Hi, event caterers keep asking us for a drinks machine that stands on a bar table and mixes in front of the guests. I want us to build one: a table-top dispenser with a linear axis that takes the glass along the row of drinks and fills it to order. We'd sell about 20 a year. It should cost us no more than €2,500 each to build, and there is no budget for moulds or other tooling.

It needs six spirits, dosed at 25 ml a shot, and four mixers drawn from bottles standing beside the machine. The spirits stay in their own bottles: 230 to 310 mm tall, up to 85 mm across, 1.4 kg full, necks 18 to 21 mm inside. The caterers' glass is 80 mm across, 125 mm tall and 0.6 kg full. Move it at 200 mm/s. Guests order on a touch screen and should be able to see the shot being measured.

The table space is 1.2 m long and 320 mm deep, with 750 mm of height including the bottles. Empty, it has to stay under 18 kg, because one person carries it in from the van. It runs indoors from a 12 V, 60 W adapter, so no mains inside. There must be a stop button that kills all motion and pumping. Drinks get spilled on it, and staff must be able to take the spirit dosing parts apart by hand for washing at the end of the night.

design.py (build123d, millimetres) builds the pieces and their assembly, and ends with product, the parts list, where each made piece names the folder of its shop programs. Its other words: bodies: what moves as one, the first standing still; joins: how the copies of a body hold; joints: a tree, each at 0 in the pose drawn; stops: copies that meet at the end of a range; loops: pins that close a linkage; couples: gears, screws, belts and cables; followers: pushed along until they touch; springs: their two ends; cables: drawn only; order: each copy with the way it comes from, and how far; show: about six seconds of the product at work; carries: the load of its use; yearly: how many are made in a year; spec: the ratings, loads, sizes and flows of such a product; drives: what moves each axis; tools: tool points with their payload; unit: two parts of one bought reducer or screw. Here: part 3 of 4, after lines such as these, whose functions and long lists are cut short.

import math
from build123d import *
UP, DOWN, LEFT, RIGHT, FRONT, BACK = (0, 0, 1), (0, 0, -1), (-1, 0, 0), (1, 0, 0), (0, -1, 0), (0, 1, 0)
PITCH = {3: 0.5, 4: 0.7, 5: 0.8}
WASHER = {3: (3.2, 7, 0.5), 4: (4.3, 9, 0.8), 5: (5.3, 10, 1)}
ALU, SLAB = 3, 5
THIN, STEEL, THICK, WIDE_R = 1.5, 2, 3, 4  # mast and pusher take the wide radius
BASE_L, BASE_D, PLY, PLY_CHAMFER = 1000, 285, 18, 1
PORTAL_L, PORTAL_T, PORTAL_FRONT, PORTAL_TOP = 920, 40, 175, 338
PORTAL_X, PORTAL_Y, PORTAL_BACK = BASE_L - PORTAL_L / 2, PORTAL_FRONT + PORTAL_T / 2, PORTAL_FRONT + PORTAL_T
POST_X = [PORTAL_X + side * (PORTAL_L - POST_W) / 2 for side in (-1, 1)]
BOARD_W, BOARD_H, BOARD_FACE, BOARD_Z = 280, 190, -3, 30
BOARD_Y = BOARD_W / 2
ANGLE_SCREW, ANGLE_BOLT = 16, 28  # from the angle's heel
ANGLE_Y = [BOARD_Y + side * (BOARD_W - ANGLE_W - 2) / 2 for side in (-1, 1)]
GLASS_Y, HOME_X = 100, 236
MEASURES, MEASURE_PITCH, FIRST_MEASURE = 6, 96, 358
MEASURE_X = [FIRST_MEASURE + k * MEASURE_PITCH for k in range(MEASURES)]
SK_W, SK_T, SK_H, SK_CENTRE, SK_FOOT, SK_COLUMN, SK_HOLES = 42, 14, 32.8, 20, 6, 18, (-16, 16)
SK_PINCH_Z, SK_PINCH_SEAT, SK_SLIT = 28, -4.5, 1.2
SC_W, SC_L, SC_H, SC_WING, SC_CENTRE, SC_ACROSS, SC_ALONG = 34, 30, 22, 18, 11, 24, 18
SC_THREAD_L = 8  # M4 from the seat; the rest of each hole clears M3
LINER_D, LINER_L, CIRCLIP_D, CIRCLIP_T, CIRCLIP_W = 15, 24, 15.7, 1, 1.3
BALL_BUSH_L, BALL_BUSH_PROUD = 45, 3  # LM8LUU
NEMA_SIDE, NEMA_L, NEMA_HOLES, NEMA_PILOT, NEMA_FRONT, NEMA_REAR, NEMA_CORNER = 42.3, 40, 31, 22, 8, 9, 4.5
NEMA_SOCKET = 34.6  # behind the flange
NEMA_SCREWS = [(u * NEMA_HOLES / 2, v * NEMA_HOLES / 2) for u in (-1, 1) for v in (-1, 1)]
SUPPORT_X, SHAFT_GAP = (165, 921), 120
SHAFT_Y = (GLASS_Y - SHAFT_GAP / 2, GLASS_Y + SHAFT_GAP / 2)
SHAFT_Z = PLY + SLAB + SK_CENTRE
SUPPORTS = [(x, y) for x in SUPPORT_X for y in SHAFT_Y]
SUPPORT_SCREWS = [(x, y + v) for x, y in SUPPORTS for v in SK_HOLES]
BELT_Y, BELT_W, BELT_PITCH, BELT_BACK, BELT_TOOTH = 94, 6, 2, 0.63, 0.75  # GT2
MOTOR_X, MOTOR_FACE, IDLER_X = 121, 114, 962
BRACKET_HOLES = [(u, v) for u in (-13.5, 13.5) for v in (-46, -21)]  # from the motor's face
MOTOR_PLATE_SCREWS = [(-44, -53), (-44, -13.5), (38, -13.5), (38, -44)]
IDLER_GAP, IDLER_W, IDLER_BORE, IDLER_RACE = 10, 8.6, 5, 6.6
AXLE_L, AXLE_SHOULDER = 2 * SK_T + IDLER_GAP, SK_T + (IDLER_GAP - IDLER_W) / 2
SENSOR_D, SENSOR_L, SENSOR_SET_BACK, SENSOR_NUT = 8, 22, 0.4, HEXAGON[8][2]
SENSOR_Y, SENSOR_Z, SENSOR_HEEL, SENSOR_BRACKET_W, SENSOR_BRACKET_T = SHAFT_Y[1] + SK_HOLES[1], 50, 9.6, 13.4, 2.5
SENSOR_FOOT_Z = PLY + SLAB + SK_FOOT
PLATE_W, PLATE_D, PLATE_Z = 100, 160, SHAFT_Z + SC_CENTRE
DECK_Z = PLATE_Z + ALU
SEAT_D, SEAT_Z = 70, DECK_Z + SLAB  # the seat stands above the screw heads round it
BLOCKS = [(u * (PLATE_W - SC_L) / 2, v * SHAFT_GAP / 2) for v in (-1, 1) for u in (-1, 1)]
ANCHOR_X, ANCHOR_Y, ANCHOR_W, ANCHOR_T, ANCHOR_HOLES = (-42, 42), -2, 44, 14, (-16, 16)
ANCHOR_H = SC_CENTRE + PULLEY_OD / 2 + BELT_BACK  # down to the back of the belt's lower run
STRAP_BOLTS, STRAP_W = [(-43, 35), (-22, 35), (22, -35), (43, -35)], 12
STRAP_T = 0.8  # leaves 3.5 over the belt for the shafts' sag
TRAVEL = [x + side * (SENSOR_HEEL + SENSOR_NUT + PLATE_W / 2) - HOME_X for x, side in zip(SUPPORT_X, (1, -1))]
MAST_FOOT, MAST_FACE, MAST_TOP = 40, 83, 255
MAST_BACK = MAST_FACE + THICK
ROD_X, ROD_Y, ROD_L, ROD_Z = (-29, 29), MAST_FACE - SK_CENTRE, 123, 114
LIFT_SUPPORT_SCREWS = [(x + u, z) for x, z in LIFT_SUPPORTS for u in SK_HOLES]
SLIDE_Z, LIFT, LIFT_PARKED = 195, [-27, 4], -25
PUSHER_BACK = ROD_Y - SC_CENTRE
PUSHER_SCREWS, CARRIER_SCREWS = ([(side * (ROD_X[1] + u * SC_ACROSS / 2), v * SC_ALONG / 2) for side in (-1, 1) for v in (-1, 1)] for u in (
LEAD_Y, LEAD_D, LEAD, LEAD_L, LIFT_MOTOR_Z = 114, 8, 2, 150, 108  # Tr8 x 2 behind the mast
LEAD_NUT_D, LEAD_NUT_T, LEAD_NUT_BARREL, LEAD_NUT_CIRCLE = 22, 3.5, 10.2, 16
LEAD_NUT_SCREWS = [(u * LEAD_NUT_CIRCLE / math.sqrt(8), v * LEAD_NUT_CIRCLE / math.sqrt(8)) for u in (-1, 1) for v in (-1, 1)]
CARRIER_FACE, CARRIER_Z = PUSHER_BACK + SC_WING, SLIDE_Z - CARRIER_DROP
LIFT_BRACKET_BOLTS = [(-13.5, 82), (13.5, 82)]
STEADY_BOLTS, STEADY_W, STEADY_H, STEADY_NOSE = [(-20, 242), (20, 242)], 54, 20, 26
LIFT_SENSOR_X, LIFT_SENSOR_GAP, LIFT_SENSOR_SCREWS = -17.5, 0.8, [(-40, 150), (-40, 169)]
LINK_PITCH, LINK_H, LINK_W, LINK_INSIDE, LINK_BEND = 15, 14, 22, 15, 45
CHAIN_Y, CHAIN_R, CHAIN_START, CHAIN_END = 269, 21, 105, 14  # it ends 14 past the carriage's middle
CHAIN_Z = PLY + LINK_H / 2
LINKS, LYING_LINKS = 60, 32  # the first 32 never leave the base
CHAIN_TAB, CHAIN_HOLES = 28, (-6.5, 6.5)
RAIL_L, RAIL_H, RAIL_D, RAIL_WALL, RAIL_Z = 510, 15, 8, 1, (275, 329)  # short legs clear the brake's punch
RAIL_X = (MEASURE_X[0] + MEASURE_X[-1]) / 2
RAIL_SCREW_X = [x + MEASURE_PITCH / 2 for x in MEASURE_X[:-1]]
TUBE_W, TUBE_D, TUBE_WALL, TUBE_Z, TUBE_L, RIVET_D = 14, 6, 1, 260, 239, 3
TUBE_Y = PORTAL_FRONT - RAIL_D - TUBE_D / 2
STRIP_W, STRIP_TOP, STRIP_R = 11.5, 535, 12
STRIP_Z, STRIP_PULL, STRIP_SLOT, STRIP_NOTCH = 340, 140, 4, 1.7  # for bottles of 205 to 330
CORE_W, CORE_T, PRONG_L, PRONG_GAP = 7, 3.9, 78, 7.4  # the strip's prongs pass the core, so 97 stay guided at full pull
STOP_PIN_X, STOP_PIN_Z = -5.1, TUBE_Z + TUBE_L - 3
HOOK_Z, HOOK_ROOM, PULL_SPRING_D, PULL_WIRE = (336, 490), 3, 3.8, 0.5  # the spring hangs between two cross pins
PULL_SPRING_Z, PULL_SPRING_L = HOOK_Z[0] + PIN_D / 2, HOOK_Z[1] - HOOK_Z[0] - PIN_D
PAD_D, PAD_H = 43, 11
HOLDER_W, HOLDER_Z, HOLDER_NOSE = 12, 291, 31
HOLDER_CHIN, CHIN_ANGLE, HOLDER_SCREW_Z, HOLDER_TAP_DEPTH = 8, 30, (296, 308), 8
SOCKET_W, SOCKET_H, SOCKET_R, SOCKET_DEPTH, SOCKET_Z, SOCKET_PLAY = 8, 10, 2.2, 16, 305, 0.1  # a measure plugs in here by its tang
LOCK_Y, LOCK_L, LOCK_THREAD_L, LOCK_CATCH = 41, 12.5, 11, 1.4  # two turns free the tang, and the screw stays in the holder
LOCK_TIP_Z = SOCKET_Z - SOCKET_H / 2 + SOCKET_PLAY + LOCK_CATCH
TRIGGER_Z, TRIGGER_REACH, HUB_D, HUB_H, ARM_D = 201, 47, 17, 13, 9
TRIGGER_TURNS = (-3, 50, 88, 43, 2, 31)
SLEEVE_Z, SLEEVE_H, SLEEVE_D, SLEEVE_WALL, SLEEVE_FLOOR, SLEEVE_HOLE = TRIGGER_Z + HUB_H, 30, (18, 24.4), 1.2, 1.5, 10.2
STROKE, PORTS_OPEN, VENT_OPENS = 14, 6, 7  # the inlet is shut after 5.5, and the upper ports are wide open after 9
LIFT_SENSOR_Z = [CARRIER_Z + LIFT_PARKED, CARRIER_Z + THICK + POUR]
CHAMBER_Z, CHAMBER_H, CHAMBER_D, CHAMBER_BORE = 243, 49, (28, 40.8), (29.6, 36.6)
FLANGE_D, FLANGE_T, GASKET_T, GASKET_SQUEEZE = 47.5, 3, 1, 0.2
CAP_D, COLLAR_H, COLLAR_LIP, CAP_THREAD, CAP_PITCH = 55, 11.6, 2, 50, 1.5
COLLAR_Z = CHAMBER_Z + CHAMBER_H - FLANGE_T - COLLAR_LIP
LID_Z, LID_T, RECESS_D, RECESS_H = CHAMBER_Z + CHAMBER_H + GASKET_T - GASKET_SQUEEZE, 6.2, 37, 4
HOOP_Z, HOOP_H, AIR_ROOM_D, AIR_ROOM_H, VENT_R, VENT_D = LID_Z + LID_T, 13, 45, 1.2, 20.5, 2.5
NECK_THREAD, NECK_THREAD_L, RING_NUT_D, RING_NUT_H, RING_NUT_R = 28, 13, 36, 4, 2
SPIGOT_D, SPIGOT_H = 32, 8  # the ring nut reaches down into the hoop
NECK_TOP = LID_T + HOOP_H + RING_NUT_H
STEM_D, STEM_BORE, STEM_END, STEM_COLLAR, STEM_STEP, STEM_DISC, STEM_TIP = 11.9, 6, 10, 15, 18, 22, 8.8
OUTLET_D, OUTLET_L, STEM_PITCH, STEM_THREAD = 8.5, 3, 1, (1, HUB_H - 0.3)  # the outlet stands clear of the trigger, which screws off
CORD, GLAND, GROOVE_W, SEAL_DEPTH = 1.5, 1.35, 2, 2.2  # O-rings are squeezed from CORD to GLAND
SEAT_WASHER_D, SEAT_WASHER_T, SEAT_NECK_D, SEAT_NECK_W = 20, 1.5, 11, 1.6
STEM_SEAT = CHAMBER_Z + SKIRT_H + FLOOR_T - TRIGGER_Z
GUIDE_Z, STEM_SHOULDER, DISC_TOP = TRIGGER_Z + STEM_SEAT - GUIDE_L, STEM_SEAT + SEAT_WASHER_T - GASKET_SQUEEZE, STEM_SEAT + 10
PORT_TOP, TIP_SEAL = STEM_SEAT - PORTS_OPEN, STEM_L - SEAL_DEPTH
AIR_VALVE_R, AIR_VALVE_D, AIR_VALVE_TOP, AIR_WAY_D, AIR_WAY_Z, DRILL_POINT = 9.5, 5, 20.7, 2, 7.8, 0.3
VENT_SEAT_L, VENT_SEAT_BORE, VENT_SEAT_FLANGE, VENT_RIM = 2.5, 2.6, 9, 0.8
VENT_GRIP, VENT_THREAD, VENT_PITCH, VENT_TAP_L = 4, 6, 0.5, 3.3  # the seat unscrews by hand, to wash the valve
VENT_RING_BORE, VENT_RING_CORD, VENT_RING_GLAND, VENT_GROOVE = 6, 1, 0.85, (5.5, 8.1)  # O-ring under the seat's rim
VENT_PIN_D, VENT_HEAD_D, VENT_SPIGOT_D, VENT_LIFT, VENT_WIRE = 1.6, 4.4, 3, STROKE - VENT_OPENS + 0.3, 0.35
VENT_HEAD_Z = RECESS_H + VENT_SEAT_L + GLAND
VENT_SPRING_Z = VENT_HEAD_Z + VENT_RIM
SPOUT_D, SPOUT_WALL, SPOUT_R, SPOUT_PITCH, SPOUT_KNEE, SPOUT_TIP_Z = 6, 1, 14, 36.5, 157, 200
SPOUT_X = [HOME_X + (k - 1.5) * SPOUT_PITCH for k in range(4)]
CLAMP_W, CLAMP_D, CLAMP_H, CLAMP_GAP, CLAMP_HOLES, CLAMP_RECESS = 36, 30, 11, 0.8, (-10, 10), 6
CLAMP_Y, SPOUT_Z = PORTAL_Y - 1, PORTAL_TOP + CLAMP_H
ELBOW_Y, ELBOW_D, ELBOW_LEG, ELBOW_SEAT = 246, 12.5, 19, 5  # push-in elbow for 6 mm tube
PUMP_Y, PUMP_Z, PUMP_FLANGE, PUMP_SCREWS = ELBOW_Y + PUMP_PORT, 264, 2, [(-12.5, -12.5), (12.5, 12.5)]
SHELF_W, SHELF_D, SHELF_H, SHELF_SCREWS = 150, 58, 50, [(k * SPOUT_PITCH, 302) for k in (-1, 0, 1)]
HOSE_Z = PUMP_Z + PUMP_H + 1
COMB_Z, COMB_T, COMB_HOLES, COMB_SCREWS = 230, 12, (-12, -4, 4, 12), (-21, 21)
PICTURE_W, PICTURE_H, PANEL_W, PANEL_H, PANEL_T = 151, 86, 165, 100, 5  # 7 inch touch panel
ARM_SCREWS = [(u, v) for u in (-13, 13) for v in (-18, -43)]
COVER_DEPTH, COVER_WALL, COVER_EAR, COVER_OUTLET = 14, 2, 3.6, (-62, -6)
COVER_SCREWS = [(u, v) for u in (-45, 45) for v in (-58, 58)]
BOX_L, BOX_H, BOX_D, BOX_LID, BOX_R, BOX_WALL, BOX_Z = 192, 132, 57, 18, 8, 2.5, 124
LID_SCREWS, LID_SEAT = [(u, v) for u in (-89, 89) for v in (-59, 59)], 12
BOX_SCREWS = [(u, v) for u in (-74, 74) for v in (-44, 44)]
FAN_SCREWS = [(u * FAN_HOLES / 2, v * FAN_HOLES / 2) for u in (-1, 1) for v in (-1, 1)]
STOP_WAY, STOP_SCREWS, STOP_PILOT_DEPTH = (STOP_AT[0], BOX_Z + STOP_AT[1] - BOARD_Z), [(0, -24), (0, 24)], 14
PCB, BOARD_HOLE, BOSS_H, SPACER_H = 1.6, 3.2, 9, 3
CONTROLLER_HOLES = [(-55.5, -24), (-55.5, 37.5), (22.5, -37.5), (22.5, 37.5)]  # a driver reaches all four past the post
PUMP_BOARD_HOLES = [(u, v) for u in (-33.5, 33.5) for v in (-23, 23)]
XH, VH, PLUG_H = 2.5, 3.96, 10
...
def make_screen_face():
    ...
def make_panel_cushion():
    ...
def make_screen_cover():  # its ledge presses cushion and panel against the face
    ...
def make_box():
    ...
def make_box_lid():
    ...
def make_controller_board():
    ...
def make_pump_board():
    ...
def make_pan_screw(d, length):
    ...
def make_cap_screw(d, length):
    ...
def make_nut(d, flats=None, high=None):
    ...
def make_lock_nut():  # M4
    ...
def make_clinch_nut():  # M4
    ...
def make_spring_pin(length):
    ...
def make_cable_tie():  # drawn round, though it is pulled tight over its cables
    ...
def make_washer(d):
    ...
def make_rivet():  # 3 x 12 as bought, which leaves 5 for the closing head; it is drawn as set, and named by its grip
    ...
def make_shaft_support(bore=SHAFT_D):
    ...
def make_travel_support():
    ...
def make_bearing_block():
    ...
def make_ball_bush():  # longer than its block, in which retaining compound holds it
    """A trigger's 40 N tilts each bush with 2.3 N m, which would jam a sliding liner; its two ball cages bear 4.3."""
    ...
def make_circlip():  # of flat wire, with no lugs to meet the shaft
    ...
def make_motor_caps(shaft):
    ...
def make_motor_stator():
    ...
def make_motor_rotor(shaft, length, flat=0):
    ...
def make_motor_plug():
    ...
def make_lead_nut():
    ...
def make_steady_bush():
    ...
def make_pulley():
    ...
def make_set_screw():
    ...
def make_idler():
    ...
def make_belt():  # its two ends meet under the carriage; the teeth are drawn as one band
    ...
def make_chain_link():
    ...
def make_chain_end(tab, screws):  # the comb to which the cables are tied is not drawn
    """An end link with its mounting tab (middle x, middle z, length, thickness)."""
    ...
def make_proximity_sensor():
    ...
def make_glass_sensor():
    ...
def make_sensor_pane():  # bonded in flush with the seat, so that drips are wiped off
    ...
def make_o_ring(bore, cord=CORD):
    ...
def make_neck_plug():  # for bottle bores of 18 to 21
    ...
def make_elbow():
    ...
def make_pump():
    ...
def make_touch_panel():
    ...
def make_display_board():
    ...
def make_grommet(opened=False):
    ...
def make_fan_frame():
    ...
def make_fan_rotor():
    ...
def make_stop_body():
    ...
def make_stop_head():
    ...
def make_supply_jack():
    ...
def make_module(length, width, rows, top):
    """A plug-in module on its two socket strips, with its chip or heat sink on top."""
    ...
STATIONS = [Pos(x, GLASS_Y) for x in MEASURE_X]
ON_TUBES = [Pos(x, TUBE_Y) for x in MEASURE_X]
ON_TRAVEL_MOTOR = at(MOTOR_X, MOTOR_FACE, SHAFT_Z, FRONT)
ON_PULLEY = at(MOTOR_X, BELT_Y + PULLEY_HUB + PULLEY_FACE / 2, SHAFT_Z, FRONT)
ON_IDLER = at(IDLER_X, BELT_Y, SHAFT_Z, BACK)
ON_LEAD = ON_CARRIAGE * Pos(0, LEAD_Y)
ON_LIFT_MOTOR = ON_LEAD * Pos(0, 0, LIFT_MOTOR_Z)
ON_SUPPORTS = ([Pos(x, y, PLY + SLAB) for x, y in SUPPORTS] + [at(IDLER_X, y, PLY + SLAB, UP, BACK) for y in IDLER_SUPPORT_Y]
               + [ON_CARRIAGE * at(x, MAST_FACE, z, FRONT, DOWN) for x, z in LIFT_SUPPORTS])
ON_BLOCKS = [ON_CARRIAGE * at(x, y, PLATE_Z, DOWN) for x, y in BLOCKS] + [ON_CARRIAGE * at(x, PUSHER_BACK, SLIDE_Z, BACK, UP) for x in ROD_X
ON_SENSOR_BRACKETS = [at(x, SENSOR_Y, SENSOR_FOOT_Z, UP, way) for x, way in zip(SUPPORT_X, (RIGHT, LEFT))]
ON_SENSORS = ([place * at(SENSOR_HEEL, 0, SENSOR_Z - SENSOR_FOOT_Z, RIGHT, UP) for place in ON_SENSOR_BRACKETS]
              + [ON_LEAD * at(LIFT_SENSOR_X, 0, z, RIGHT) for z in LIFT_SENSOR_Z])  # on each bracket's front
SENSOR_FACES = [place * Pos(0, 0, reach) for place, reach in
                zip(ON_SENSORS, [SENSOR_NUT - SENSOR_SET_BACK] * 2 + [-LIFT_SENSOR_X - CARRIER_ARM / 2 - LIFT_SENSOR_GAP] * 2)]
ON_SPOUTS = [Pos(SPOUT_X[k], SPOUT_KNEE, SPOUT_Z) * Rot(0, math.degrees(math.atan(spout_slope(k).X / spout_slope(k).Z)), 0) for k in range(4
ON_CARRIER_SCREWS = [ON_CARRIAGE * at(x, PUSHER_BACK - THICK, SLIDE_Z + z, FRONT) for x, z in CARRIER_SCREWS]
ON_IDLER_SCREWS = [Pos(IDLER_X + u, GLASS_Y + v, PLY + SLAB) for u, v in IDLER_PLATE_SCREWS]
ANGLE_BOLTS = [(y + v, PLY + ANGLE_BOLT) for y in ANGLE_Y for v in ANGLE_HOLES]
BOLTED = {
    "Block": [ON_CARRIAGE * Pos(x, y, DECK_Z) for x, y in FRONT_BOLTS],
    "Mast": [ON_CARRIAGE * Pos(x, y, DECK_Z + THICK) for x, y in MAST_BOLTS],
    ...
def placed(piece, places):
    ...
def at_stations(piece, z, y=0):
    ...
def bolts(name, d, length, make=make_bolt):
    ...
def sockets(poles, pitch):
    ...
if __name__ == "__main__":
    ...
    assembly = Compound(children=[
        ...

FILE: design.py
        at(BOARD_FACE - PLY, BOARD_Y, BOARD_Z, RIGHT) * make_end_board(),  # End board-1
        *placed(make_board_angle(), [Pos(BOARD_FACE, y, PLY) for y in ANGLE_Y]),  # Board angle
        *placed(make_pan_screw(4.2, 16), [Pos(BOARD_FACE + ANGLE_SCREW, y, PLY + STEEL) for y, z in ANGLE_BOLTS]),  # Angle screw
        *placed(make_washer(5), BOLTED["Board"]),  # Board washer
        *bolts("Board", 5, 35),  # Board bolt
        *placed(make_nut(5), [at(BOARD_FACE + STEEL, y, z, RIGHT) for y, z in ANGLE_BOLTS]),  # Board nut

        *placed(make_support_pad(), [Pos(x, y, PLY) for x, y in SUPPORTS]),  # Support pad
        *placed(make_travel_support(), ON_SUPPORTS[:len(SUPPORTS)]),  # Travel support
        *placed(make_shaft_support(), ON_SUPPORTS[len(SUPPORTS):]),  # Shaft support
        *placed(make_cap_screw(4, 12), [p * at(0, SK_PINCH_SEAT, SK_PINCH_Z, FRONT) for p in ON_SUPPORTS]),  # Pinch screw
        *placed(make_pan_screw(4.8, 25), [Pos(x, y, SENSOR_FOOT_Z + SENSOR_BRACKET_T * (y == SENSOR_Y)) for x, y in SUPPORT_SCREWS]),  # Support screw
        *placed(make_shaft(), [at(SUPPORT_X[0] - SK_T / 2, y, SHAFT_Z, RIGHT) for y in SHAFT_Y]),  # Shaft
        Pos(MOTOR_X, MOTOR_FACE, PLY) * make_motor_plate(),  # Motor plate-1
        *placed(make_pan_screw(4.2, 16), [Pos(MOTOR_X + u, MOTOR_FACE + v, PLY + THICK) for u, v in MOTOR_PLATE_SCREWS]),  # Motor plate screw

        Pos(MOTOR_X, MOTOR_FACE, PLY + THICK) * make_motor_bracket(),  # Motor bracket-1
        *placed(make_washer(4), BOLTED["Bracket"]),  # Bracket washer
        *bolts("Bracket", 4, 12),  # Bracket bolt
        *placed(make_lock_nut(), [at(MOTOR_X + u, MOTOR_FACE + v, PLY, DOWN) for u, v in BRACKET_HOLES]),  # Bracket nut
        ON_TRAVEL_MOTOR * make_motor_caps(5),  # Travel motor-1
        ON_TRAVEL_MOTOR * make_motor_stator(),  # Travel stator-1
        ON_TRAVEL_MOTOR * make_motor_rotor(5, 24, 15),  # Travel rotor-1
        *placed(make_pan_screw(3, 6), [ON_TRAVEL_MOTOR * Pos(u, v, STEEL) for u, v in NEMA_SCREWS]),  # Travel motor screw
        *placed(make_motor_plug(), [p * Pos(6 - NEMA_SIDE / 2, 0, -NEMA_SOCKET) for p in (ON_TRAVEL_MOTOR, ON_LIFT_MOTOR)]),  # Motor plug
        ON_PULLEY * make_pulley(),  # Pulley-1
        *placed(make_set_screw(), [ON_PULLEY * at(0, 7, 3.5, BACK), ON_PULLEY * at(-7.5, 0, 3.5, LEFT)]),  # Set screw
        Pos(IDLER_X, GLASS_Y, PLY) * make_idler_plate(),  # Idler plate-1
        *placed(make_washer(4), ON_IDLER_SCREWS),  # Idler plate washer
        *placed(make_pan_screw(4.2, 19), [p * Pos(0, 0, WASHER[4][2]) for p in ON_IDLER_SCREWS]),  # Idler plate screw
        *placed(make_washer(5), BOLTED["Idler"]),  # Idler washer
        *bolts("Idler", 5, 12, make_pan_screw),  # Idler bolt
        ON_IDLER * Pos(0, 0, -AXLE_L / 2) * make_idler_axle(),  # Idler axle-1
        ON_IDLER * at(0, 0, AXLE_L / 2, DOWN) * make_idler_sleeve(),  # Idler sleeve-1
        ON_IDLER * Pos(0, 0, -IDLER_W / 2) * make_tube(IDLER_RACE + 0.4, IDLER_BORE, IDLER_W),  # Idler race-1
        ON_IDLER * make_idler(),  # Idler-1
        at((MOTOR_X + IDLER_X) / 2, BELT_Y, SHAFT_Z, FRONT) * make_belt(),  # Belt-1
        *placed(make_sensor_bracket(), ON_SENSOR_BRACKETS),  # Sensor bracket
        *placed(make_proximity_sensor(), SENSOR_FACES[::3]),  # Proximity sensor
        *placed(make_proximity_sensor(), SENSOR_FACES[1:3]),  # Side outlet sensor
        *placed(make_nut(8), ON_SENSORS),  # Stop nut
        *placed(make_nut(8), [p * at(0, 0, -t, DOWN) for p, t in zip(ON_SENSORS, [SENSOR_BRACKET_T] * 2 + [THIN] * 2)]),  # Sensor nut

        ON_CARRIAGE * Pos(0, 0, PLATE_Z) * make_carriage_plate(),  # Carriage plate-1
        ON_CARRIAGE * Pos(0, 0, DECK_Z) * make_glass_seat(),  # Glass seat-1
        *placed(make_bearing_block(), ON_BLOCKS),  # Bearing block
        *placed(make_liner(), [p * at(0, 0, SC_CENTRE, RIGHT) for p in ON_BLOCKS[:4]]),  # Liner
        *placed(make_ball_bush(), [p * at(SC_L / 2 + BALL_BUSH_PROUD, 0, SC_CENTRE, RIGHT) for p in ON_BLOCKS[4:]]),  # Ball bush
        *placed(make_circlip(), [p * at(way[0] * LINER_L / 2, 0, SC_CENTRE, way) for p in ON_BLOCKS[:4] for way in (LEFT, RIGHT)]),  # Circlip
        *placed(make_washer(4), BOLTED["Block"]),  # Block washer
        *bolts("Block", 4, 10, make_pan_screw),  # Block bolt
        ON_CARRIAGE * Pos(0, 0, PLATE_Z - STRAP_T) * make_sensor_strap(),  # Sensor strap-1
        ON_CARRIAGE * Pos(0, 0, PLATE_Z) * make_glass_sensor(),  # Glass sensor-1
        ON_CARRIAGE * Pos(0, 0, SEAT_Z) * make_sensor_pane(),  # Sensor pane-1
        *placed(make_washer(4), BOLTED["Strap"]),  # Strap washer
        *bolts("Strap", 4, 12, make_pan_screw),  # Strap bolt
        *placed(make_lock_nut(), [ON_CARRIAGE * at(x, y, PLATE_Z - STRAP_T, DOWN) for x, y in STRAP_BOLTS]),  # Strap nut
        *placed(make_belt_anchor(), [ON_CARRIAGE * Pos(x, ANCHOR_Y, PLATE_Z - ANCHOR_H) for x in ANCHOR_X]),  # Belt anchor
        *placed(make_belt_clamp(), [ON_CARRIAGE * Pos(x, ANCHOR_Y, PLATE_Z - ANCHOR_H - SLAB) for x in ANCHOR_X]),  # Belt clamp
        *placed(make_washer(5), BOLTED["Anchor"]),  # Anchor washer
        *bolts("Anchor", 5, 30),  # Anchor bolt

        ON_CARRIAGE * Pos(0, 0, DECK_Z) * make_mast(),  # Mast-1
        *placed(make_washer(4), BOLTED["Mast"]),  # Mast washer
        *bolts("Mast", 4, 14, make_pan_screw),  # Mast bolt
        *placed(make_pan_screw(5, 16), [ON_CARRIAGE * at(x, MAST_FACE - SK_FOOT, z, FRONT) for x, z in LIFT_SUPPORT_SCREWS]),  # Lift support screw
        *placed(make_nut(5), [ON_CARRIAGE * at(x, MAST_BACK, z, BACK) for x, z in LIFT_SUPPORT_SCREWS]),  # Lift support nut
        *placed(make_lift_rod(), [ON_CARRIAGE * Pos(x, ROD_Y, ROD_Z) for x in ROD_X]),  # Lift rod
        ON_CARRIAGE * Pos(0, 0, SLIDE_Z) * make_pusher(),  # Pusher-1
        *placed(make_pan_screw(4, 10), [ON_CARRIAGE * at(x, PUSHER_BACK - THICK, SLIDE_Z + z, FRONT) for x, z in PUSHER_SCREWS]),  # Pusher screw
        ON_CARRIAGE * Pos(0, 0, CARRIER_Z) * make_nut_carrier(),  # Nut carrier-1
        *placed(make_washer(3), ON_CARRIER_SCREWS),  # Carrier washer
        *placed(make_pan_screw(3, 25), [p * Pos(0, 0, WASHER[3][2]) for p in ON_CARRIER_SCREWS]),  # Carrier screw
        ON_LEAD * Pos(0, 0, CARRIER_Z) * make_lead_nut(),  # Lead nut-1
        *placed(make_cap_screw(3, 8), [ON_LEAD * at(u, v, CARRIER_Z - LEAD_NUT_T, DOWN) for u, v in LEAD_NUT_SCREWS]),  # Lead nut screw
        ON_CARRIAGE * Pos(0, MAST_BACK, LIFT_MOTOR_Z) * make_lift_motor_bracket(),  # Lift motor bracket-1
        *placed(make_washer(4), BOLTED["Lift bracket"]),  # Lift bracket washer
        *bolts("Lift bracket", 4, 10),  # Lift bracket bolt
        *placed(make_clinch_nut(), [ON_CARRIAGE * at(x, MAST_BACK + THICK, z, BACK) for x, z in LIFT_BRACKET_BOLTS]),  # Clinch nut
        ON_LIFT_MOTOR * make_motor_caps(LEAD_D),  # Lift motor-1
        ON_LIFT_MOTOR * make_motor_stator(),  # Lift stator-1
        ON_LIFT_MOTOR * make_motor_rotor(LEAD_D, LEAD_L),  # Lead screw-1
        *placed(make_pan_screw(3, 6), [ON_LIFT_MOTOR * Pos(u, v, THICK) for u, v in NEMA_SCREWS]),  # Lift motor screw
        ON_CARRIAGE * Pos(0, MAST_BACK, MAST_TOP) * make_steady_bracket(),  # Steady bracket-1
        ON_LEAD * Pos(0, 0, MAST_TOP) * make_steady_bush(),  # Steady bush-1
        *placed(make_washer(5), BOLTED["Steady"]),  # Steady washer
        *bolts("Steady", 5, 12),  # Steady bolt
        *placed(make_nut(5), [ON_CARRIAGE * at(x, MAST_BACK + STEEL, z, BACK) for x, z in STEADY_BOLTS]),  # Steady nut
        ON_CARRIAGE * Pos(LIFT_SENSOR_X, MAST_BACK, sum(LIFT_SENSOR_Z) / 2) * make_lift_sensor_bracket(),  # Lift sensor bracket-1
        *placed(make_pan_screw(3, 5), [ON_CARRIAGE * at(x, MAST_BACK + THIN, z, BACK) for x, z in LIFT_SENSOR_SCREWS]),  # Lift sensor screw

        Pos(CHAIN_START - LINK_PITCH, CHAIN_Y, CHAIN_Z) * make_chain_end((-6, -6.25, 24, 1.5), LINK_PITCH - CHAIN_TAB),  # Chain fixed end-1
        *placed(make_chain_link(), [Pos(x, CHAIN_Y, z) * Rot(0, -turn, 0) for (x, z), turn in zip(chain_pins(0), chain_headings(0))]),  # Chain link
        Pos(HOME_X + CHAIN_END, CHAIN_Y, CHAIN_Z + 2 * CHAIN_R) * Rot(0, 180, 0) * make_chain_end((19, 8.5, 28, 3), CHAIN_TAB),  # Chain moving end-1
        *placed(make_pan_screw(2.9, 13), [Pos(x, y, PLY + 1.5) for x, y in BASE_PILOTS[2.9]]),  # Chain screw
        *placed(make_pan_screw(3, 6), [ON_CARRIAGE * Pos(x, y, DECK_Z + 3) for x, y in chain_taps()]),  # Tail screw

        *placed(make_rail(), [at(RAIL_X, PORTAL_FRONT - RAIL_D, z, BACK) for z in RAIL_Z]),  # Rail
        *placed(make_pan_screw(4.2, 32), [at(x, PORTAL_FRONT - RAIL_D, z, FRONT) for z in RAIL_Z for x in RAIL_SCREW_X]),  # Rail screw
        *placed(make_tube(10, 4.5, RAIL_D - RAIL_WALL), [at(x, PORTAL_FRONT, z, FRONT) for z in RAIL_Z for x in RAIL_SCREW_X]),  # Rail spacer
        *placed(make_upright(), [p * Pos(0, 0, TUBE_Z) for p in ON_TUBES]),  # Upright
        *placed(make_tube_core(), [p * at(0, CORE_T / 2, TUBE_Z, FRONT) for p in ON_TUBES]),  # Tube core
        *placed(make_rivet(), [p * at(0, -TUBE_D / 2, z, FRONT) for z in RAIL_Z for p in ON_TUBES]),  # Rivet
        *placed(make_bottle_slide(), [p * Pos(0, 0, STRIP_Z) for p in ON_TUBES]),  # Bottle slide
        *placed(make_slide_spring(), [p * Pos(0, 0, PULL_SPRING_Z) for p in ON_TUBES]),  # Slide spring
        *placed(make_spring_pin(6), [p * at(0, 0, z, RIGHT) for z in HOOK_Z for p in ON_TUBES]),  # Hook pin
        *placed(make_spring_pin(TUBE_D), [p * at(STOP_PIN_X, 0, STOP_PIN_Z, FRONT, UP) for p in ON_TUBES]),  # Stop pin
        *at_stations(make_bottle_pad(), STRIP_TOP - THICK - PAD_H),  # Bottle pad
        *at_stations(make_pan_screw(2.9, 9.5), STRIP_TOP),  # Pad screw
        *at_stations(make_holder(), HOLDER_Z),  # Holder
        *placed(make_pan_screw(3, 12), [p * at(0, TUBE_D / 2, z, BACK) for p in ON_TUBES for z in HOLDER_SCREW_Z]),  # Holder screw
        *at_stations(make_measure_hoop(), HOOP_Z),  # Measure hoop
        *at_stations(make_lock_screw(), LOCK_TIP_Z - LOCK_L, LOCK_Y),  # Lock screw
        *at_stations(make_chamber(), CHAMBER_Z),  # Chamber
        *at_stations(make_collar(), COLLAR_Z),  # Collar
        *at_stations(make_lid_gasket(), CHAMBER_Z + CHAMBER_H),  # Lid gasket
        *placed(make_measure_lid(), [p * at(0, 0, LID_Z, UP, BACK) for p in STATIONS]),  # Measure lid
        *at_stations(make_air_valve(), LID_Z + VENT_HEAD_Z, -AIR_VALVE_R),  # Air valve
        *at_stations(make_o_ring(1.5), LID_Z + VENT_HEAD_Z - GLAND / 2, -AIR_VALVE_R),  # Vent seal
        *at_stations(make_vent_spring(), LID_Z + VENT_SPRING_Z, -AIR_VALVE_R),  # Vent spring
        *at_stations(make_vent_seat(), LID_Z + RECESS_H, -AIR_VALVE_R),  # Vent seat
        *at_stations(make_o_ring(VENT_RING_BORE, VENT_RING_CORD), LID_Z + RECESS_H - VENT_RING_GLAND / 2, -AIR_VALVE_R),  # Vent seat ring
        *at_stations(make_ring_nut(), HOOP_Z + HOOP_H),  # Ring nut
        *at_stations(make_neck_plug(), LID_Z + NECK_TOP),  # Neck plug
        *at_stations(make_o_ring(11.8), GUIDE_Z + SEAL_DEPTH),  # Stem seal
        *at_stations(make_stem(), TRIGGER_Z),  # Stem
        *at_stations(make_seat_washer(), TRIGGER_Z + STEM_SHOULDER - SEAT_WASHER_T),  # Seat washer
        *at_stations(make_o_ring(6.3), TRIGGER_Z + TIP_SEAL),  # Inlet seal
        *at_stations(make_return_spring(), SLEEVE_Z + SLEEVE_FLOOR),  # Return spring
        *at_stations(make_sleeve(), SLEEVE_Z),  # Sleeve
        *placed(make_trigger(), [p * Pos(0, 0, TRIGGER_Z) * Rot(0, 0, turn) for p, turn in zip(STATIONS, TRIGGER_TURNS)]),  # Trigger

        *placed(make_clamp_half(), [at(x, CLAMP_Y, SPOUT_Z - way[2] * CLAMP_H, way) for way in (UP, DOWN) for x in SPOUT_X]),  # Clamp half
        *placed(make_pan_screw(4.2, 38), [Pos(x + u, CLAMP_Y, SPOUT_Z + CLAMP_H - CLAMP_RECESS) for x in SPOUT_X for u in CLAMP_HOLES]),  # Clamp screw
        *placed(make_outer_spout(), ON_SPOUTS[::3]),  # Outer spout
        *placed(make_inner_spout(), ON_SPOUTS[1:3]),  # Inner spout
        *placed(make_elbow(), [Pos(x, ELBOW_Y, SPOUT_Z) for x in SPOUT_X]),  # Elbow
        *placed(make_tube(SPOUT_D, 4, SPOUT_Z - ELBOW_SEAT - HOSE_Z), [Pos(x, ELBOW_Y, HOSE_Z) for x in SPOUT_X]),  # Hose
        Pos(HOME_X, PORTAL_BACK, PUMP_Z - THICK) * make_pump_shelf(),  # Pump shelf-1
        *placed(make_pan_screw(4.2, 25), [at(HOME_X + u, PORTAL_BACK + THICK, z, BACK) for u, z in SHELF_SCREWS]),  # Shelf screw
        *placed(make_pump(), [Pos(x, PUMP_Y, PUMP_Z) for x in SPOUT_X]),  # Pump
        *placed(make_cap_screw(3, 5), [Pos(HOME_X + u, PORTAL_BACK + v, PUMP_Z + PUMP_FLANGE) for u, v in shelf_taps()]),  # Pump screw
        at(POST_X[0], PORTAL_BACK, COMB_Z, BACK) * make_hose_comb(),  # Hose comb-1
        *placed(make_pan_screw(4.2, 32), [at(POST_X[0] + u, PORTAL_BACK + COMB_T, COMB_Z, BACK) for u in COMB_SCREWS]),  # Comb screw

        ON_ARM * make_screen_arm(),  # Screen arm-1
        *placed(make_pan_screw(4.2, 25), [ON_ARM * at(u, -THICK, v, FRONT) for u, v in ARM_SCREWS]),  # Arm screw
        ON_SCREEN * make_screen_carrier(),  # Screen carrier-1
        *placed(make_washer(4), BOLTED["Screen"]),  # Screen washer
        *bolts("Screen", 4, 8, make_pan_screw),  # Screen bolt
        ON_SCREEN * Pos(0, 0, PANEL_T) * make_screen_face(),  # Screen face-1
        ON_SCREEN * Pos(0, 0, PANEL_T) * make_touch_panel(),  # Touch panel-1
        ON_SCREEN * make_display_board(),  # Display board-1
        ON_SCREEN * at(0, 0, 0, DOWN) * make_panel_cushion(),  # Panel cushion-1
        ON_SCREEN * at(0, 0, 0, DOWN) * make_screen_cover(),  # Screen cover-1
        *placed(make_pan_screw(3, 8), [ON_SCREEN * at(u, v, -COVER_EAR, DOWN) for u, v in COVER_SCREWS]),  # Cover screw

        ON_BOX * make_box(),  # Box-1
        *placed(make_pan_screw(4.2, 16), [ON_BOX * Pos(u, v, BOX_WALL) for u, v in BOX_SCREWS]),  # Box screw
        ON_BOX * Pos(0, 0, BOX_D) * make_box_lid(),  # Box lid-1
        *placed(make_pan_screw(3.5, 25), [ON_BOX * Pos(u, v, BOX_D + LID_SEAT) for u, v in LID_SCREWS]),  # Lid screw
        *placed(make_grommet(), [ON_BOX * p for p in SHUT_GROMMETS]),  # Grommet
        *placed(make_grommet(opened=True), [ON_BOX * p for p in OPEN_GROMMETS]),  # Cable grommet
        *placed(make_cable_tie(), [ON_BOX * p for p in TIES]),  # Cable tie
        ON_BOX * FAN_SEAT * make_fan_frame(),  # Fan-1
        ON_BOX * FAN_SEAT * make_fan_rotor(),  # Fan rotor-1
        *placed(make_pan_screw(3.5, 13), [ON_BOX * FAN_SEAT * at(u, v, -BOX_WALL, DOWN) for u, v in FAN_SCREWS]),  # Fan screw
        ON_BOX * STOP_SEAT * Pos(0, 0, -STEEL) * make_stop_plate(),  # Stop plate-1
        *placed(make_pan_screw(2.9, 13), [ON_BOX * STOP_SEAT * Pos(u, v) for u, v in STOP_SCREWS]),  # Stop plate screw
        ON_BOX * STOP_SEAT * make_stop_body(),  # Stop switch-1
        ON_BOX * STOP_SEAT * make_stop_head(),  # Stop button-1
        ON_BOX * STOP_SEAT * at(0, 0, -STEEL, DOWN) * make_tube(20, 16, 4),  # Stop ring-1
        ON_BOX * JACK_SEAT * make_supply_jack(),  # Supply jack-1
        ON_BOX * JACK_SEAT * at(0, 0, -BOX_WALL, DOWN) * make_nut(12, 14, 4.3),  # Jack nut-1
        ON_CONTROLLER * make_controller_board(),  # Controller board-1
        *placed(make_pan_screw(2.9, 9.5), [ON_CONTROLLER * Pos(u, v, PCB) for u, v in CONTROLLER_HOLES]),  # Controller screw
        ON_CONTROLLER * Pos(*NANO_AT, PCB) * make_module(43.2, 17.8, 15.24, 0),  # Processor module-1
        *placed(make_module(20.3, 15.2, 12.7, 6), [ON_CONTROLLER * at(u, v, PCB, UP, BACK) for u, v in DRIVER_AT]),  # Stepper driver
        ON_PUMP_BOARD * make_pump_board(),  # Pump board-1
        *placed(make_tube(6, 3.2, SPACER_H), [ON_PUMP_BOARD * Pos(u, v, -SPACER_H) for u, v in PUMP_BOARD_HOLES]),  # Spacer
        *placed(make_pan_screw(3, 12), [ON_PUMP_BOARD * at(u, v, -SPACER_H - BOX_WALL, DOWN) for u, v in PUMP_BOARD_HOLES]),  # Pump board screw
        *placed(make_nut(3), [ON_PUMP_BOARD * Pos(u, v, PCB) for u, v in PUMP_BOARD_HOLES]),  # Pump board nut
        *sockets(2, VH),  # Power socket
        *sockets(2, XH),  # Two pole socket
        *sockets(3, XH),  # Three pole socket
        *sockets(4, XH),  # Four pole socket
        *sockets(6, XH),  # Six pole socket
    ])


# Entries of the product

BLACK, STAIN, CHROME, GREY = "#161616 paint", "#c8701c varnish", "chrome", "#cfcbbd plastic"
ALUMINIUM, BAR, SHEET_STEEL, STAINLESS, ACETAL = "aluminium 5052-H32", "aluminium 6061-T6", "steel DC01", "stainless steel 304", "acetal (POM)"
MILD_STEEL, STRONG_STEEL = "mild steel S235", "structural steel S355"
SIX = range(1, MEASURES + 1)
MOVING_LINKS = range(LYING_LINKS + 1, LINKS + 1)


def some(name, *numbers):
    return [f"{name}-{k}" for k in numbers]


def every(name, count):
    return some(name, *range(1, count + 1))


def one(*names):
    return [f"{name}-1" for name in names]


def bolted(name):
    return every(f"{name} washer", len(BOLTED[name])) + every(f"{name} bolt", len(BOLTED[name]))


def thread(male, d, start, end, pitch=None):
    return {"male": male, "d": d, "pitch": pitch or PITCH[d], "from": start, "to": end}


def made(name, material, finish, **more):
    return {name: {"folder": name.lower().replace(" ", "_"), "material": material, "finish": finish, **more}}


def bought(name, material, finish, grams, **more):
    return {"bought": name, "material": material, "finish": finish, "grams": grams, **more}


def point(place, x=0, y=0, z=0):
    return tuple((place * Pos(x, y, z)).position)


TRAVEL_MOTOR = "hybrid stepper motor NEMA 17 x 40 with plug socket, D shaft 5, 0.42 N m, 1.7 A"
LIFT_MOTOR = "hybrid stepper motor NEMA 17 x 40 with plug socket and lead screw Tr8 x 2 x 150, 1.7 A"
CHAIN = "energy chain 10 x 15, pitch 15, bend radius 21, with end links"
IDLER = "toothed idler GT2, 20 teeth, 6 mm belt, two ball bearings, bore 5"
DISPLAY = "7 inch serial touch display 800 x 480, 5 V 0.5 A"
FAN = "axial fan 40 x 40 x 10, 12 V, 11 m3/h"
STOP = "latching emergency stop switch for a 16 mm hole, 1 NC, 5 A"
SENSOR = "inductive proximity sensor M8 x 1, flush, 2 mm on all metals, NPN open collector, 12 V 10 mA"
SENSOR_THREADS = [thread(True, SENSOR_D, (0, 0, 0), (0, 0, -SENSOR_L), 1)]
SUPPORT_THREADS = [thread(False, 4, (0, SK_SLIT / 2, SK_PINCH_Z), (0, SK_COLUMN / 2, SK_PINCH_Z))]
NEMA_THREADS = [thread(False, 3, (u, v, 0), (u, v, -4.5)) for u, v in NEMA_SCREWS]

# Machine screws without a lock nut go in with medium thread locker
STANDARD_PARTS = {
    "WOOD 6x60": ["Post screw"], "TAPPING 4.8x25": ["Support screw"], "TAPPING 4.2x16": ["Angle screw", "Motor plate screw", "Box screw"],
    "TAPPING 4.2x19": ["Idler plate screw"], "TAPPING 4.2x25": ["Arm screw", "Shelf screw"], "TAPPING 4.2x32": ["Rail screw", "Comb screw"],
    "TAPPING 3.5x13": ["Fan screw"], "TAPPING 3.5x25": ["Lid screw"], "TAPPING 2.9x13": ["Chain screw", "Stop plate screw"],
    "TAPPING 2.9x9.5": ["Controller screw", "Pad screw"],
    "ISO7045 M3x5": ["Lift sensor screw"], "ISO7045 M3x6": ["Travel motor screw", "Lift motor screw", "Tail screw"], "ISO7045 M3x8": ["Cover screw"],
    "ISO7045 M3x12": ["Holder screw", "Pump board screw"], "ISO7045 M3x25": ["Carrier screw"], "ISO7045 M4x8": ["Screen bolt"],
    "ISO7045 M4x10": ["Pusher screw", "Block bolt"], "ISO7045 M4x12": ["Strap bolt"], "ISO7045 M4x14": ["Mast bolt"],
    "ISO7045 M5x12": ["Idler bolt"], "ISO7045 M5x16": ["Lift support screw"],
    "ISO4762 M3x5": ["Pump screw"], "ISO4762 M3x8": ["Lead nut screw"], "ISO4762 M4x12": ["Pinch screw"],
    "ISO4017 M4x10": ["Lift bracket bolt"], "ISO4017 M4x12": ["Bracket bolt"],
    "ISO4017 M5x12": ["Steady bolt"], "ISO4017 M5x30": ["Anchor bolt"], "ISO4017 M5x35": ["Board bolt"], "ISO7089 M3": ["Carrier washer"],
    "ISO7089 M4": ["Bracket washer", "Strap washer", "Lift bracket washer", "Block washer", "Mast washer", "Screen washer", "Idler plate washer"],
    "ISO7089 M5": ["Steady washer", "Anchor washer", "Board washer", "Idler washer"], "ISO4032 M3": ["Pump board nut"],
    "ISO4032 M5": ["Board nut", "Lift support nut", "Steady nut"], "ISO4035 M8x1": ["Stop nut", "Sensor nut"],
    "ISO10511 M4": ["Bracket nut", "Strap nut"], "CLINCH M4": ["Clinch nut"], "ISO4026 M3x5": ["Set screw"], "RIVET 3x7": ["Rivet"]}

PIECES = {
    **made("Base", "plywood", STAIN), **made("End board", "plywood", STAIN),
    **made("Left post", "beech", STAIN), **made("Right post", "beech", STAIN), **made("Beam", "beech", STAIN),
    **made("Board angle", "galvanised steel DX51D", "zinc steel"), **made("Stop plate", SHEET_STEEL, "#f2c200 paint"),
    **made("Shaft", "hardened shaft steel", "ground steel"), **made("Lift rod", "hardened shaft steel", "ground steel"),
    **made("Support pad", ALUMINIUM, BLACK), **made("Idler plate", ALUMINIUM, BLACK),
    **made("Motor plate", SHEET_STEEL, BLACK), **made("Motor bracket", SHEET_STEEL, BLACK),
    **made("Idler axle", "stainless steel 303", "stainless steel"), **made("Idler sleeve", "stainless steel 303", "stainless steel"),
    **made("Sensor bracket", STRONG_STEEL, BLACK), **made("Lift sensor bracket", SHEET_STEEL, BLACK),
    **made("Carriage plate", ALUMINIUM, BLACK), **made("Glass seat", ALUMINIUM, "#242020 paint"), **made("Sensor strap", SHEET_STEEL, BLACK),
    **made("Belt anchor", "PA12", "black plastic"), **made("Belt clamp", MILD_STEEL, BLACK),
    **made("Mast", MILD_STEEL, BLACK), **made("Pusher", MILD_STEEL, BLACK), **made("Nut carrier", STRONG_STEEL, BLACK),
    **made("Lift motor bracket", SHEET_STEEL, BLACK), **made("Steady bracket", SHEET_STEEL, BLACK),
    **made("Rail", STAINLESS, "polished stainless steel"), **made("Upright", "aluminium 6063-T6", "polished aluminium"),
    **made("Tube core", ALUMINIUM, "aluminium"), **made("Bottle slide", "stainless spring steel 301", "polished stainless steel"),
    **made("Slide spring", STAINLESS, "stainless steel"), **made("Bottle pad", "PA12", "black plastic"),
    **made("Holder", BAR, CHROME, threads=[thread(False, 4, (0, LOCK_Y, 0), (0, LOCK_Y, SOCKET_Z - SOCKET_H / 2 - HOLDER_Z))]),
    **made("Measure hoop", BAR, CHROME),
    **made("Lock screw", "brass C360", "nickel", threads=[thread(True, 4, (0, 0, LOCK_L - LOCK_THREAD_L), (0, 0, LOCK_L))]),
    **made("Chamber", "copolyester", "clear"),
    **made("Collar", BAR, CHROME, threads=[thread(False, CAP_THREAD, (0, 0, COLLAR_LIP + FLANGE_T), (0, 0, COLLAR_H), CAP_PITCH)]),
    **made("Lid gasket", "silicone", "white rubber"),
    **made("Measure lid", ACETAL, "white plastic", threads=[thread(True, CAP_THREAD, (0, 0, 0), (0, 0, LID_T), CAP_PITCH),
                                                           thread(True, NECK_THREAD, (0, 0, NECK_TOP - NECK_THREAD_L), (0, 0, NECK_TOP), CAP_PITCH),
                                                           thread(False, VENT_THREAD, (-AIR_VALVE_R, 0, RECESS_H),
                                                                  (-AIR_VALVE_R, 0, RECESS_H + VENT_SEAT_L), VENT_PITCH)]),
    **made("Ring nut", ACETAL, "white plastic", threads=[thread(False, NECK_THREAD, (0, 0, -SPIGOT_H), (0, 0, RING_NUT_H), CAP_PITCH)]),
    **made("Stem", ACETAL, "white plastic", threads=[thread(True, STEM_END, (0, 0, STEM_THREAD[0]), (0, 0, STEM_THREAD[1]), STEM_PITCH)]),
    **made("Trigger", "PA12", "black plastic", threads=[thread(False, STEM_END, (0, 0, 0), (0, 0, HUB_H), STEM_PITCH)]),
    **made("Seat washer", "silicone", "black rubber"), **made("Air valve", STAINLESS, "stainless steel"),
    **made("Vent seat", ACETAL, "white plastic", threads=[thread(True, VENT_THREAD, (0, 0, 0), (0, 0, VENT_SEAT_L), VENT_PITCH)]),
    **made("Vent spring", STAINLESS, "stainless steel"),
    **made("Return spring", STAINLESS, "stainless steel"), **made("Sleeve", BAR, CHROME),
    **made("Clamp half", "PA12", "#0f9a58 plastic"),
    **made("Outer spout", STAINLESS, "stainless steel"), **made("Inner spout", STAINLESS, "stainless steel"),
    **made("Pump shelf", SHEET_STEEL, BLACK), **made("Hose comb", "PA12", "black plastic"),
    **made("Screen arm", STRONG_STEEL, BLACK), **made("Screen carrier", ALUMINIUM, BLACK),
    **made("Screen face", "acrylic", "black plastic"), **made("Panel cushion", "foam", "black rubber"), **made("Screen cover", "PA12", "black plastic"),
    **made("Box", "PA12", GREY), **made("Box lid", "PA12", GREY),
    **made("Controller board", "FR4", "green plastic"), **made("Pump board", "FR4", "green plastic"),
    **made("Liner", ACETAL, "white plastic"),

    **{name: {"bought": size} for size, names in STANDARD_PARTS.items() for name in names},
    "Clamp screw": {"bought": "TAPPING 4.2x38", "finish": "blackened steel"},
    "Shaft support": bought("shaft support SK8, centre height 20", "aluminium", "aluminium", 24, threads=SUPPORT_THREADS),
    "Travel support": bought("shaft support SK10, centre height 20", "aluminium", "aluminium", 24, threads=SUPPORT_THREADS),
    "Bearing block": bought("linear bearing housing SC8, block 34 x 30 x 22", "aluminium", "aluminium", 37,
                            threads=[thread(False, 4, (u * SC_ALONG / 2, v * SC_ACROSS / 2, 0), (u * SC_ALONG / 2, v * SC_ACROSS / 2, SC_THREAD_L))
                                     for u in (-1, 1) for v in (-1, 1)]),
    "Ball bush": bought("double linear ball bush LM8LUU, sealed, 431 N, 4.3 N m static", "bearing steel", "blackened steel", 31),
    "Circlip": bought("bore circlip without lugs, snap ring SB 15 x 1, groove 15.7 x 1.1", "spring steel", "blackened steel", 0.5, flexible=True),
    "Travel motor": bought(TRAVEL_MOTOR, "die-cast aluminium", "aluminium", 54, threads=NEMA_THREADS),
    "Travel stator": bought(TRAVEL_MOTOR, "laminated steel", BLACK, 170),
    "Travel rotor": bought(TRAVEL_MOTOR, "stainless steel 303", "ground steel", 60),
    "Lift motor": bought(LIFT_MOTOR, "die-cast aluminium", "aluminium", 54, threads=NEMA_THREADS),
    "Lift stator": bought(LIFT_MOTOR, "laminated steel", BLACK, 170),
    "Lead screw": bought(LIFT_MOTOR, STAINLESS, "stainless steel", 110, threads=[thread(True, LEAD_D, (0, 0, 3), (0, 0, LEAD_L), LEAD)]),
    "Lead nut": bought(LIFT_MOTOR, "brass", "brass", 14, threads=[thread(False, LEAD_D, (0, 0, -5), (0, 0, 10), LEAD)]),
    "Motor plug": bought("keyed motor plug PH, 6 poles, 2 A", "PA6", "white plastic", 0.5),
    "Steady bush": bought("flanged plain bush 8 x 10 x 5.5, flange 15, plastic", "acetal", "dark grey plastic", 0.4),
    "Pulley": bought("timing pulley GT2, 20 teeth, 6 mm belt, bore 5", "aluminium 6061", "aluminium", 6,
                     threads=[thread(False, 3, (0, 2.5, 3.5), (0, 8, 3.5)), thread(False, 3, (-2.5, 0, 3.5), (-8, 0, 3.5))]),
    "Idler": bought(IDLER, "aluminium", "aluminium", 4), "Idler race": bought(IDLER, "stainless steel 420", "ground steel", 1.3),
    "Belt": bought("timing belt round-tooth 2 mm, 6 wide, open, 1722 long", "rubber", "black rubber", 13, flexible=True),
    "Chain link": bought(CHAIN, "PA6", "black plastic", 1.9),
    "Chain fixed end": bought(CHAIN, "PA6", "black plastic", 2.8), "Chain moving end": bought(CHAIN, "PA6", "black plastic", 4),
    "Proximity sensor": bought(f"{SENSOR}, cable from the tail", "brass", "nickel", 8, threads=SENSOR_THREADS),
    "Side outlet sensor": bought(f"{SENSOR}, cable from the side", "brass", "nickel", 8, threads=SENSOR_THREADS),
    "Glass sensor": bought("reflective infrared sensor, 5 mm case, 5 V 20 mA", "epoxy", "black plastic", 0.3),
    "Sensor pane": bought("round glass window 5 x 1", "glass", "clear", 0.05),
    "Stem seal": {"bought": "ORING 11.8x1.5", "material": "silicone"}, "Inlet seal": {"bought": "ORING 6.3x1.5", "material": "silicone"},
    "Vent seal": {"bought": "ORING 1.5x1.5", "material": "silicone"}, "Vent seat ring": {"bought": "ORING 6x1", "material": "silicone"},
    "Hook pin": bought("slotted spring pin 1.5 x 6, stainless", "stainless spring steel 301", "stainless steel", 0.05, flexible=True),
    "Stop pin": bought("slotted spring pin 1.5 x 6, stainless", "stainless spring steel 301", "stainless steel", 0.05, flexible=True),
    "Rail spacer": bought("round spacer 10 x 4.5 x 7", "aluminium", "aluminium", 1.2),
    "Neck plug": bought("ribbed bottle cork for spirit measures, food grade", "rubber EPDM", "black rubber", 6),
    "Elbow": bought("push-in union elbow, 6 mm tube, food grade, 10 bar", "acetal", "black plastic", 5),
    "Hose": bought("drinks hose 6 x 4", "TPU", "clear", 0.8),
    "Pump": bought("diaphragm pump for drinks with sprung anti-siphon outlet, 12 V 0.4 A, 0.8 l/min", "PP", "light grey plastic", 70),
    "Touch panel": bought(DISPLAY, "glass", "#a9a698 plastic", 190), "Display board": bought(DISPLAY, "FR4", "blue plastic", 45),
    "Grommet": bought("stepped grommet for a 32 mm hole, closed", "TPE", GREY, 6),
    "Cable grommet": bought("stepped grommet for a 32 mm hole, opened to 22", "TPE", GREY, 5),
    "Cable tie": bought("nylon cable tie, 3.6 wide, 180 N", "PA6", "white plastic", 0.4, flexible=True),
    "Fan": bought(FAN, "PBT-GF30", "black plastic", 10), "Fan rotor": bought(FAN, "PBT-GF30", "black plastic", 7),
    "Stop switch": bought(STOP, "PA6", "black plastic", 10, threads=[thread(True, 16, (0, 0, -9.5), (0, 0, -0.5), 1)]),
    "Stop button": bought(STOP, "PA6", "red plastic", 6),
    "Stop ring": bought("fixing ring M16 x 1", "PA6", "grey plastic", 1, threads=[thread(False, 16, (0, 0, 0), (0, 0, 4), 1)]),
    "Supply jack": bought("panel DC jack 5.5 x 2.5 with M12 bush, 5 A", "PA6-GF30", "black plastic", 2.6,
                          threads=[thread(True, 12, (0, 0, -14), (0, 0, 0), 1)]),
    "Jack nut": bought("panel nut M12 x 1", "brass", "nickel", 2, threads=[thread(False, 12, (0, 0, 0), (0, 0, 4.3), 1)]),
    "Processor module": bought("Arduino Nano module on socket strips, 5 V", "FR4", "blue plastic", 9),
    "Stepper driver": bought("A4988 stepper driver module with heat sink, 35 V 2 A", "FR4", "red plastic", 4),
    "Spacer": bought("round spacer 6 x 3.2 x 3", "PA6", "white plastic", 0.07),
    "Power socket": bought("keyed board connector VH, 2 poles, 10 A", "PA6", "white plastic", 1),
    **{f"{count} pole socket": bought(f"keyed board connector XH, {poles} poles, 3 A", "PA6", "white plastic", 0.2 * poles)
       for count, poles in (("Two", 2), ("Three", 3), ("Four", 4), ("Six", 6))}}

CONTROLLER_PARTS = (one("Processor module", "Six pole socket") + every("Stepper driver", 2) + every("Power socket", 2)
                    + every("Two pole socket", 1) + every("Three pole socket", 5) + every("Four pole socket", 3))
PUMP_BOARD_PARTS = some("Six pole socket", 2) + some("Two pole socket", 2, 3, 4, 5)
SPOUTS = ["Outer spout-1", "Inner spout-1", "Inner spout-2", "Outer spout-2"]
SENSORS = ["Proximity sensor-1", "Side outlet sensor-1", "Side outlet sensor-2", "Proximity sensor-2"]
CLAMPING = every("Travel support", 4) + every("Shaft support", 6)
CLAMPED = ["Shaft-1", "Shaft-2"] * 2 + one("Idler axle", "Idler sleeve") + ["Lift rod-1", "Lift rod-2"] * 2

BODIES = {
    "frame": one("Base"),  # it takes the fan's rotor, the stop button and the lock screws too, though they turn or slide
    "carriage": one("Carriage plate", "Glass seat", "Sensor strap", "Glass sensor", "Sensor pane", "Mast", "Lift motor bracket", "Lift motor",
                    "Lift stator", "Steady bracket", "Steady bush", "Lift sensor bracket", "Chain moving end")
    + every("Bearing block", 4) + every("Liner", 4) + every("Circlip", 8) + every("Belt anchor", 2) + every("Belt clamp", 2)
    + [copy for name in ("Block", "Mast", "Strap", "Anchor", "Lift bracket", "Steady") for copy in bolted(name)]
    + some("Shaft support", 3, 4, 5, 6) + some("Pinch screw", 7, 8, 9, 10) + every("Lift support screw", 8) + every("Lift support nut", 8)
    + every("Lift rod", 2) + every("Lift motor screw", 4) + every("Steady nut", 2) + every("Lift sensor screw", 2) + every("Tail screw", 2)
    + every("Strap nut", 4) + every("Clinch nut", 2) + some("Motor plug", 2) + SENSORS[2:] + some("Stop nut", 3, 4) + some("Sensor nut", 3, 4),
    "pusher": one("Pusher", "Nut carrier", "Lead nut") + some("Bearing block", 5, 6) + every("Ball bush", 2)
    + every("Pusher screw", 4) + every("Carrier washer", 4) + every("Carrier screw", 4) + every("Lead nut screw", 4),
    "travel rotor": one("Travel rotor", "Pulley") + every("Set screw", 2),
    "idler": one("Idler"),
    "lead screw": one("Lead screw"),
    **{f"stem {k}": [f"{name}-{k}" for name in ("Stem", "Inlet seal", "Seat washer", "Sleeve", "Trigger")] for k in SIX},
    **{f"air valve {k}": [f"{name}-{k}" for name in ("Air valve", "Vent seal")] for k in SIX},
    **{f"bottle slide {k}": [f"{name}-{k}" for name in ("Bottle slide", "Bottle pad", "Pad screw")] + some("Hook pin", MEASURES + k) for k in SIX},
    **{f"link {k}": some("Chain link", k) for k in MOVING_LINKS}}

JOINS = [
    ["Beam-1", "Left post-1", "glue"], ["Beam-1", "Right post-1", "glue"], ["Glass seat-1", "Carriage plate-1", "glue"],
    ["Sensor pane-1", "Glass seat-1", "glue"], ["Screen face-1", "Screen carrier-1", "glue"], ["Touch panel-1", "Screen face-1", "glue"],
    ["Panel cushion-1", "Touch panel-1", "glue"],  # by its own adhesive back
    ["Steady bush-1", "Steady bracket-1", "press"], ["Ball bush-1", "Bearing block-5", "glue"], ["Ball bush-2", "Bearing block-6", "glue"],
    ["Motor plug-1", "Travel motor-1", "press"], ["Motor plug-2", "Lift motor-1", "press"],  # held by their friction locks, and pulled by hand
    *[[f"Liner-{k}", f"Bearing block-{k}", "press"] for k in range(1, len(BLOCKS) + 1)],
    *[[nut, "Lift motor bracket-1", "press"] for nut in every("Clinch nut", 2)],
    *[[pin, f"{name}-{k}", "press"] for k in SIX for pin, name in (
        (f"Hook pin-{k}", "Tube core"), (f"Hook pin-{MEASURES + k}", "Bottle slide"), (f"Stop pin-{k}", "Upright"))],
    *[[tie, "Box-1", "tie"] for tie in every("Cable tie", len(TIES))],
    *[[support, shaft, "clamp"] for support, shaft in zip(CLAMPING, CLAMPED)],
    *[[f"Neck plug-{k}", f"Measure lid-{k}", "press"] for k in SIX],
    # An elbow holds each tube by a toothed collet and seals it by an O-ring, and lets go when its ring is pushed
    *[join for k, spout in enumerate(SPOUTS, 1) for join in (
        [f"Elbow-{k}", spout, "press"], [f"Hose-{k}", f"Elbow-{k}", "press"], [f"Hose-{k}", f"Pump-{k}", "press"])],
    *[[part, "Controller board-1", "solder"] for part in CONTROLLER_PARTS],
    *[[part, "Pump board-1", "solder"] for part in PUMP_BOARD_PARTS]]

PINS, BENDS = chain_pins(0), chain_bends(0)
JOINTS = [
    {"name": "travel", "type": "slide", "on": "frame", "moves": "carriage", "at": (HOME_X, SHAFT_Y[1], SHAFT_Z), "axis": RIGHT, "range": TRAVEL,
     "after": {"lift": LIFT_PARKED}},
    {"name": "lift", "type": "slide", "on": "carriage", "moves": "pusher", "at": point(ON_CARRIAGE, ROD_X[0], ROD_Y, SLIDE_Z), "axis": UP, "range": LIFT},
    {"name": "travel rotor", "type": "hinge", "on": "frame", "moves": "travel rotor", "at": point(ON_TRAVEL_MOTOR), "axis": FRONT},
    {"name": "idler", "type": "hinge", "on": "frame", "moves": "idler", "at": point(ON_IDLER), "axis": FRONT},
    {"name": "lead screw", "type": "hinge", "on": "carriage", "moves": "lead screw", "at": point(ON_LIFT_MOTOR), "axis": UP},
    *[{"name": f"measure {k}", "type": "slide", "on": "frame", "moves": f"stem {k}", "at": (x, GLASS_Y, TRIGGER_Z + STEM_SEAT), "axis": UP,
       "range": [0, STROKE]} for k, x in zip(SIX, MEASURE_X)],  # a stem can also be turned in its O-ring
    *[{"name": f"vent {k}", "type": "slide", "on": "frame", "moves": f"air valve {k}", "at": (x, GLASS_Y - AIR_VALVE_R, LID_Z + VENT_HEAD_Z),
       "axis": UP, "range": [0, VENT_LIFT]} for k, x in zip(SIX, MEASURE_X)],
    *[{"name": f"bottle {k}", "type": "slide", "on": "frame", "moves": f"bottle slide {k}", "at": (x, TUBE_Y, HOOK_Z[1]), "axis": UP,
       "range": [0, STRIP_PULL]} for k, x in zip(SIX, MEASURE_X)],
    *[{"name": f"chain {k}", "type": "hinge", "on": f"link {k - 1}" if k - 1 in MOVING_LINKS else "frame", "moves": f"link {k}",
       "at": (PINS[k - 1][0], CHAIN_Y, PINS[k - 1][1]), "axis": FRONT, "range": [-BENDS[k - 1], LINK_BEND - BENDS[k - 1]], "limp": True}
      for k in MOVING_LINKS]]

STOPS = [
    {"joint": "travel", "at": TRAVEL[0], "between": ["Bearing block-3", "Stop nut-1"]},
    {"joint": "travel", "at": TRAVEL[1], "between": ["Bearing block-4", "Stop nut-2"]},
    *[{"joint": "lift", "at": end, "between": ["Nut carrier-1", "Mast-1"]} for end in LIFT],
    *[{"joint": f"measure {k}", "at": end, "between": [f"{name}-{k}", f"Chamber-{k}"]}
      for k in SIX for end, name in ((0, "Seat washer"), (STROKE, "Sleeve"))],
    *[{"joint": f"vent {k}", "at": end, "between": [f"{a}-{k}", f"{b}-{k}"]}
      for k in SIX for end, a, b in ((0, "Vent seal", "Vent seat"), (VENT_LIFT, "Air valve", "Measure lid"))],
    *[{"joint": f"bottle {k}", "at": end, "between": [f"Bottle slide-{k}", f"{name}-{k}"]}
      for k in SIX for end, name in ((0, "Tube core"), (STRIP_PULL, "Stop pin"))]]

SPRINGS = [
    *[{"copy": f"Return spring-{k}", "from": [f"stem {k}", (x, GLASS_Y, SLEEVE_Z + SLEEVE_FLOOR)], "to": ["frame", (x, GLASS_Y, GUIDE_Z)]}
      for k, x in zip(SIX, MEASURE_X)],
    *[{"copy": f"Vent spring-{k}", "from": [f"air valve {k}", (x, GLASS_Y - AIR_VALVE_R, LID_Z + VENT_SPRING_Z)],
       "to": ["frame", (x, GLASS_Y - AIR_VALVE_R, LID_Z + AIR_VALVE_TOP)]} for k, x in zip(SIX, MEASURE_X)],
    *[{"copy": f"Slide spring-{k}", "from": ["frame", (x, TUBE_Y, PULL_SPRING_Z)], "to": [f"bottle slide {k}", (x, TUBE_Y, PULL_SPRING_Z + PULL_SPRING_L)]}
      for k, x in zip(SIX, MEASURE_X)]]


# Order of assembly

def put(copies, way=None, travel=40):
    return {"put": copies, "from": way, "travel": travel} if way else {"put": copies}


def group(name, steps, way, travel=60):
    """Built aside, then put in as one."""
    return [{"group": name, "steps": steps}, put([f"@{name}"], way, travel)]


def bolt_on(name, way, travel=40):
    count = len(BOLTED[name])
    return [put(every(f"{name} washer", count), way, 10), put(every(f"{name} bolt", count), way, travel)]


def block_steps(k):
    return group(f"block {k}", [put(some("Bearing block", k)), put(some("Circlip", 2 * k - 1), LEFT), put(some("Liner", k), RIGHT),
                                put(some("Circlip", 2 * k), RIGHT)], DOWN)


def lift_block_steps(k):
    return group(f"lift block {k}", [put(some("Bearing block", len(BLOCKS) + k)), put(some("Ball bush", k), UP, 50)], BACK)


def sensor_steps(k, facing, way):
    return group(f"sensor {k}", [put([SENSORS[k - 1]]), put(some("Sensor nut", k), facing), put(some("Stop nut", k), facing)], way, 22)
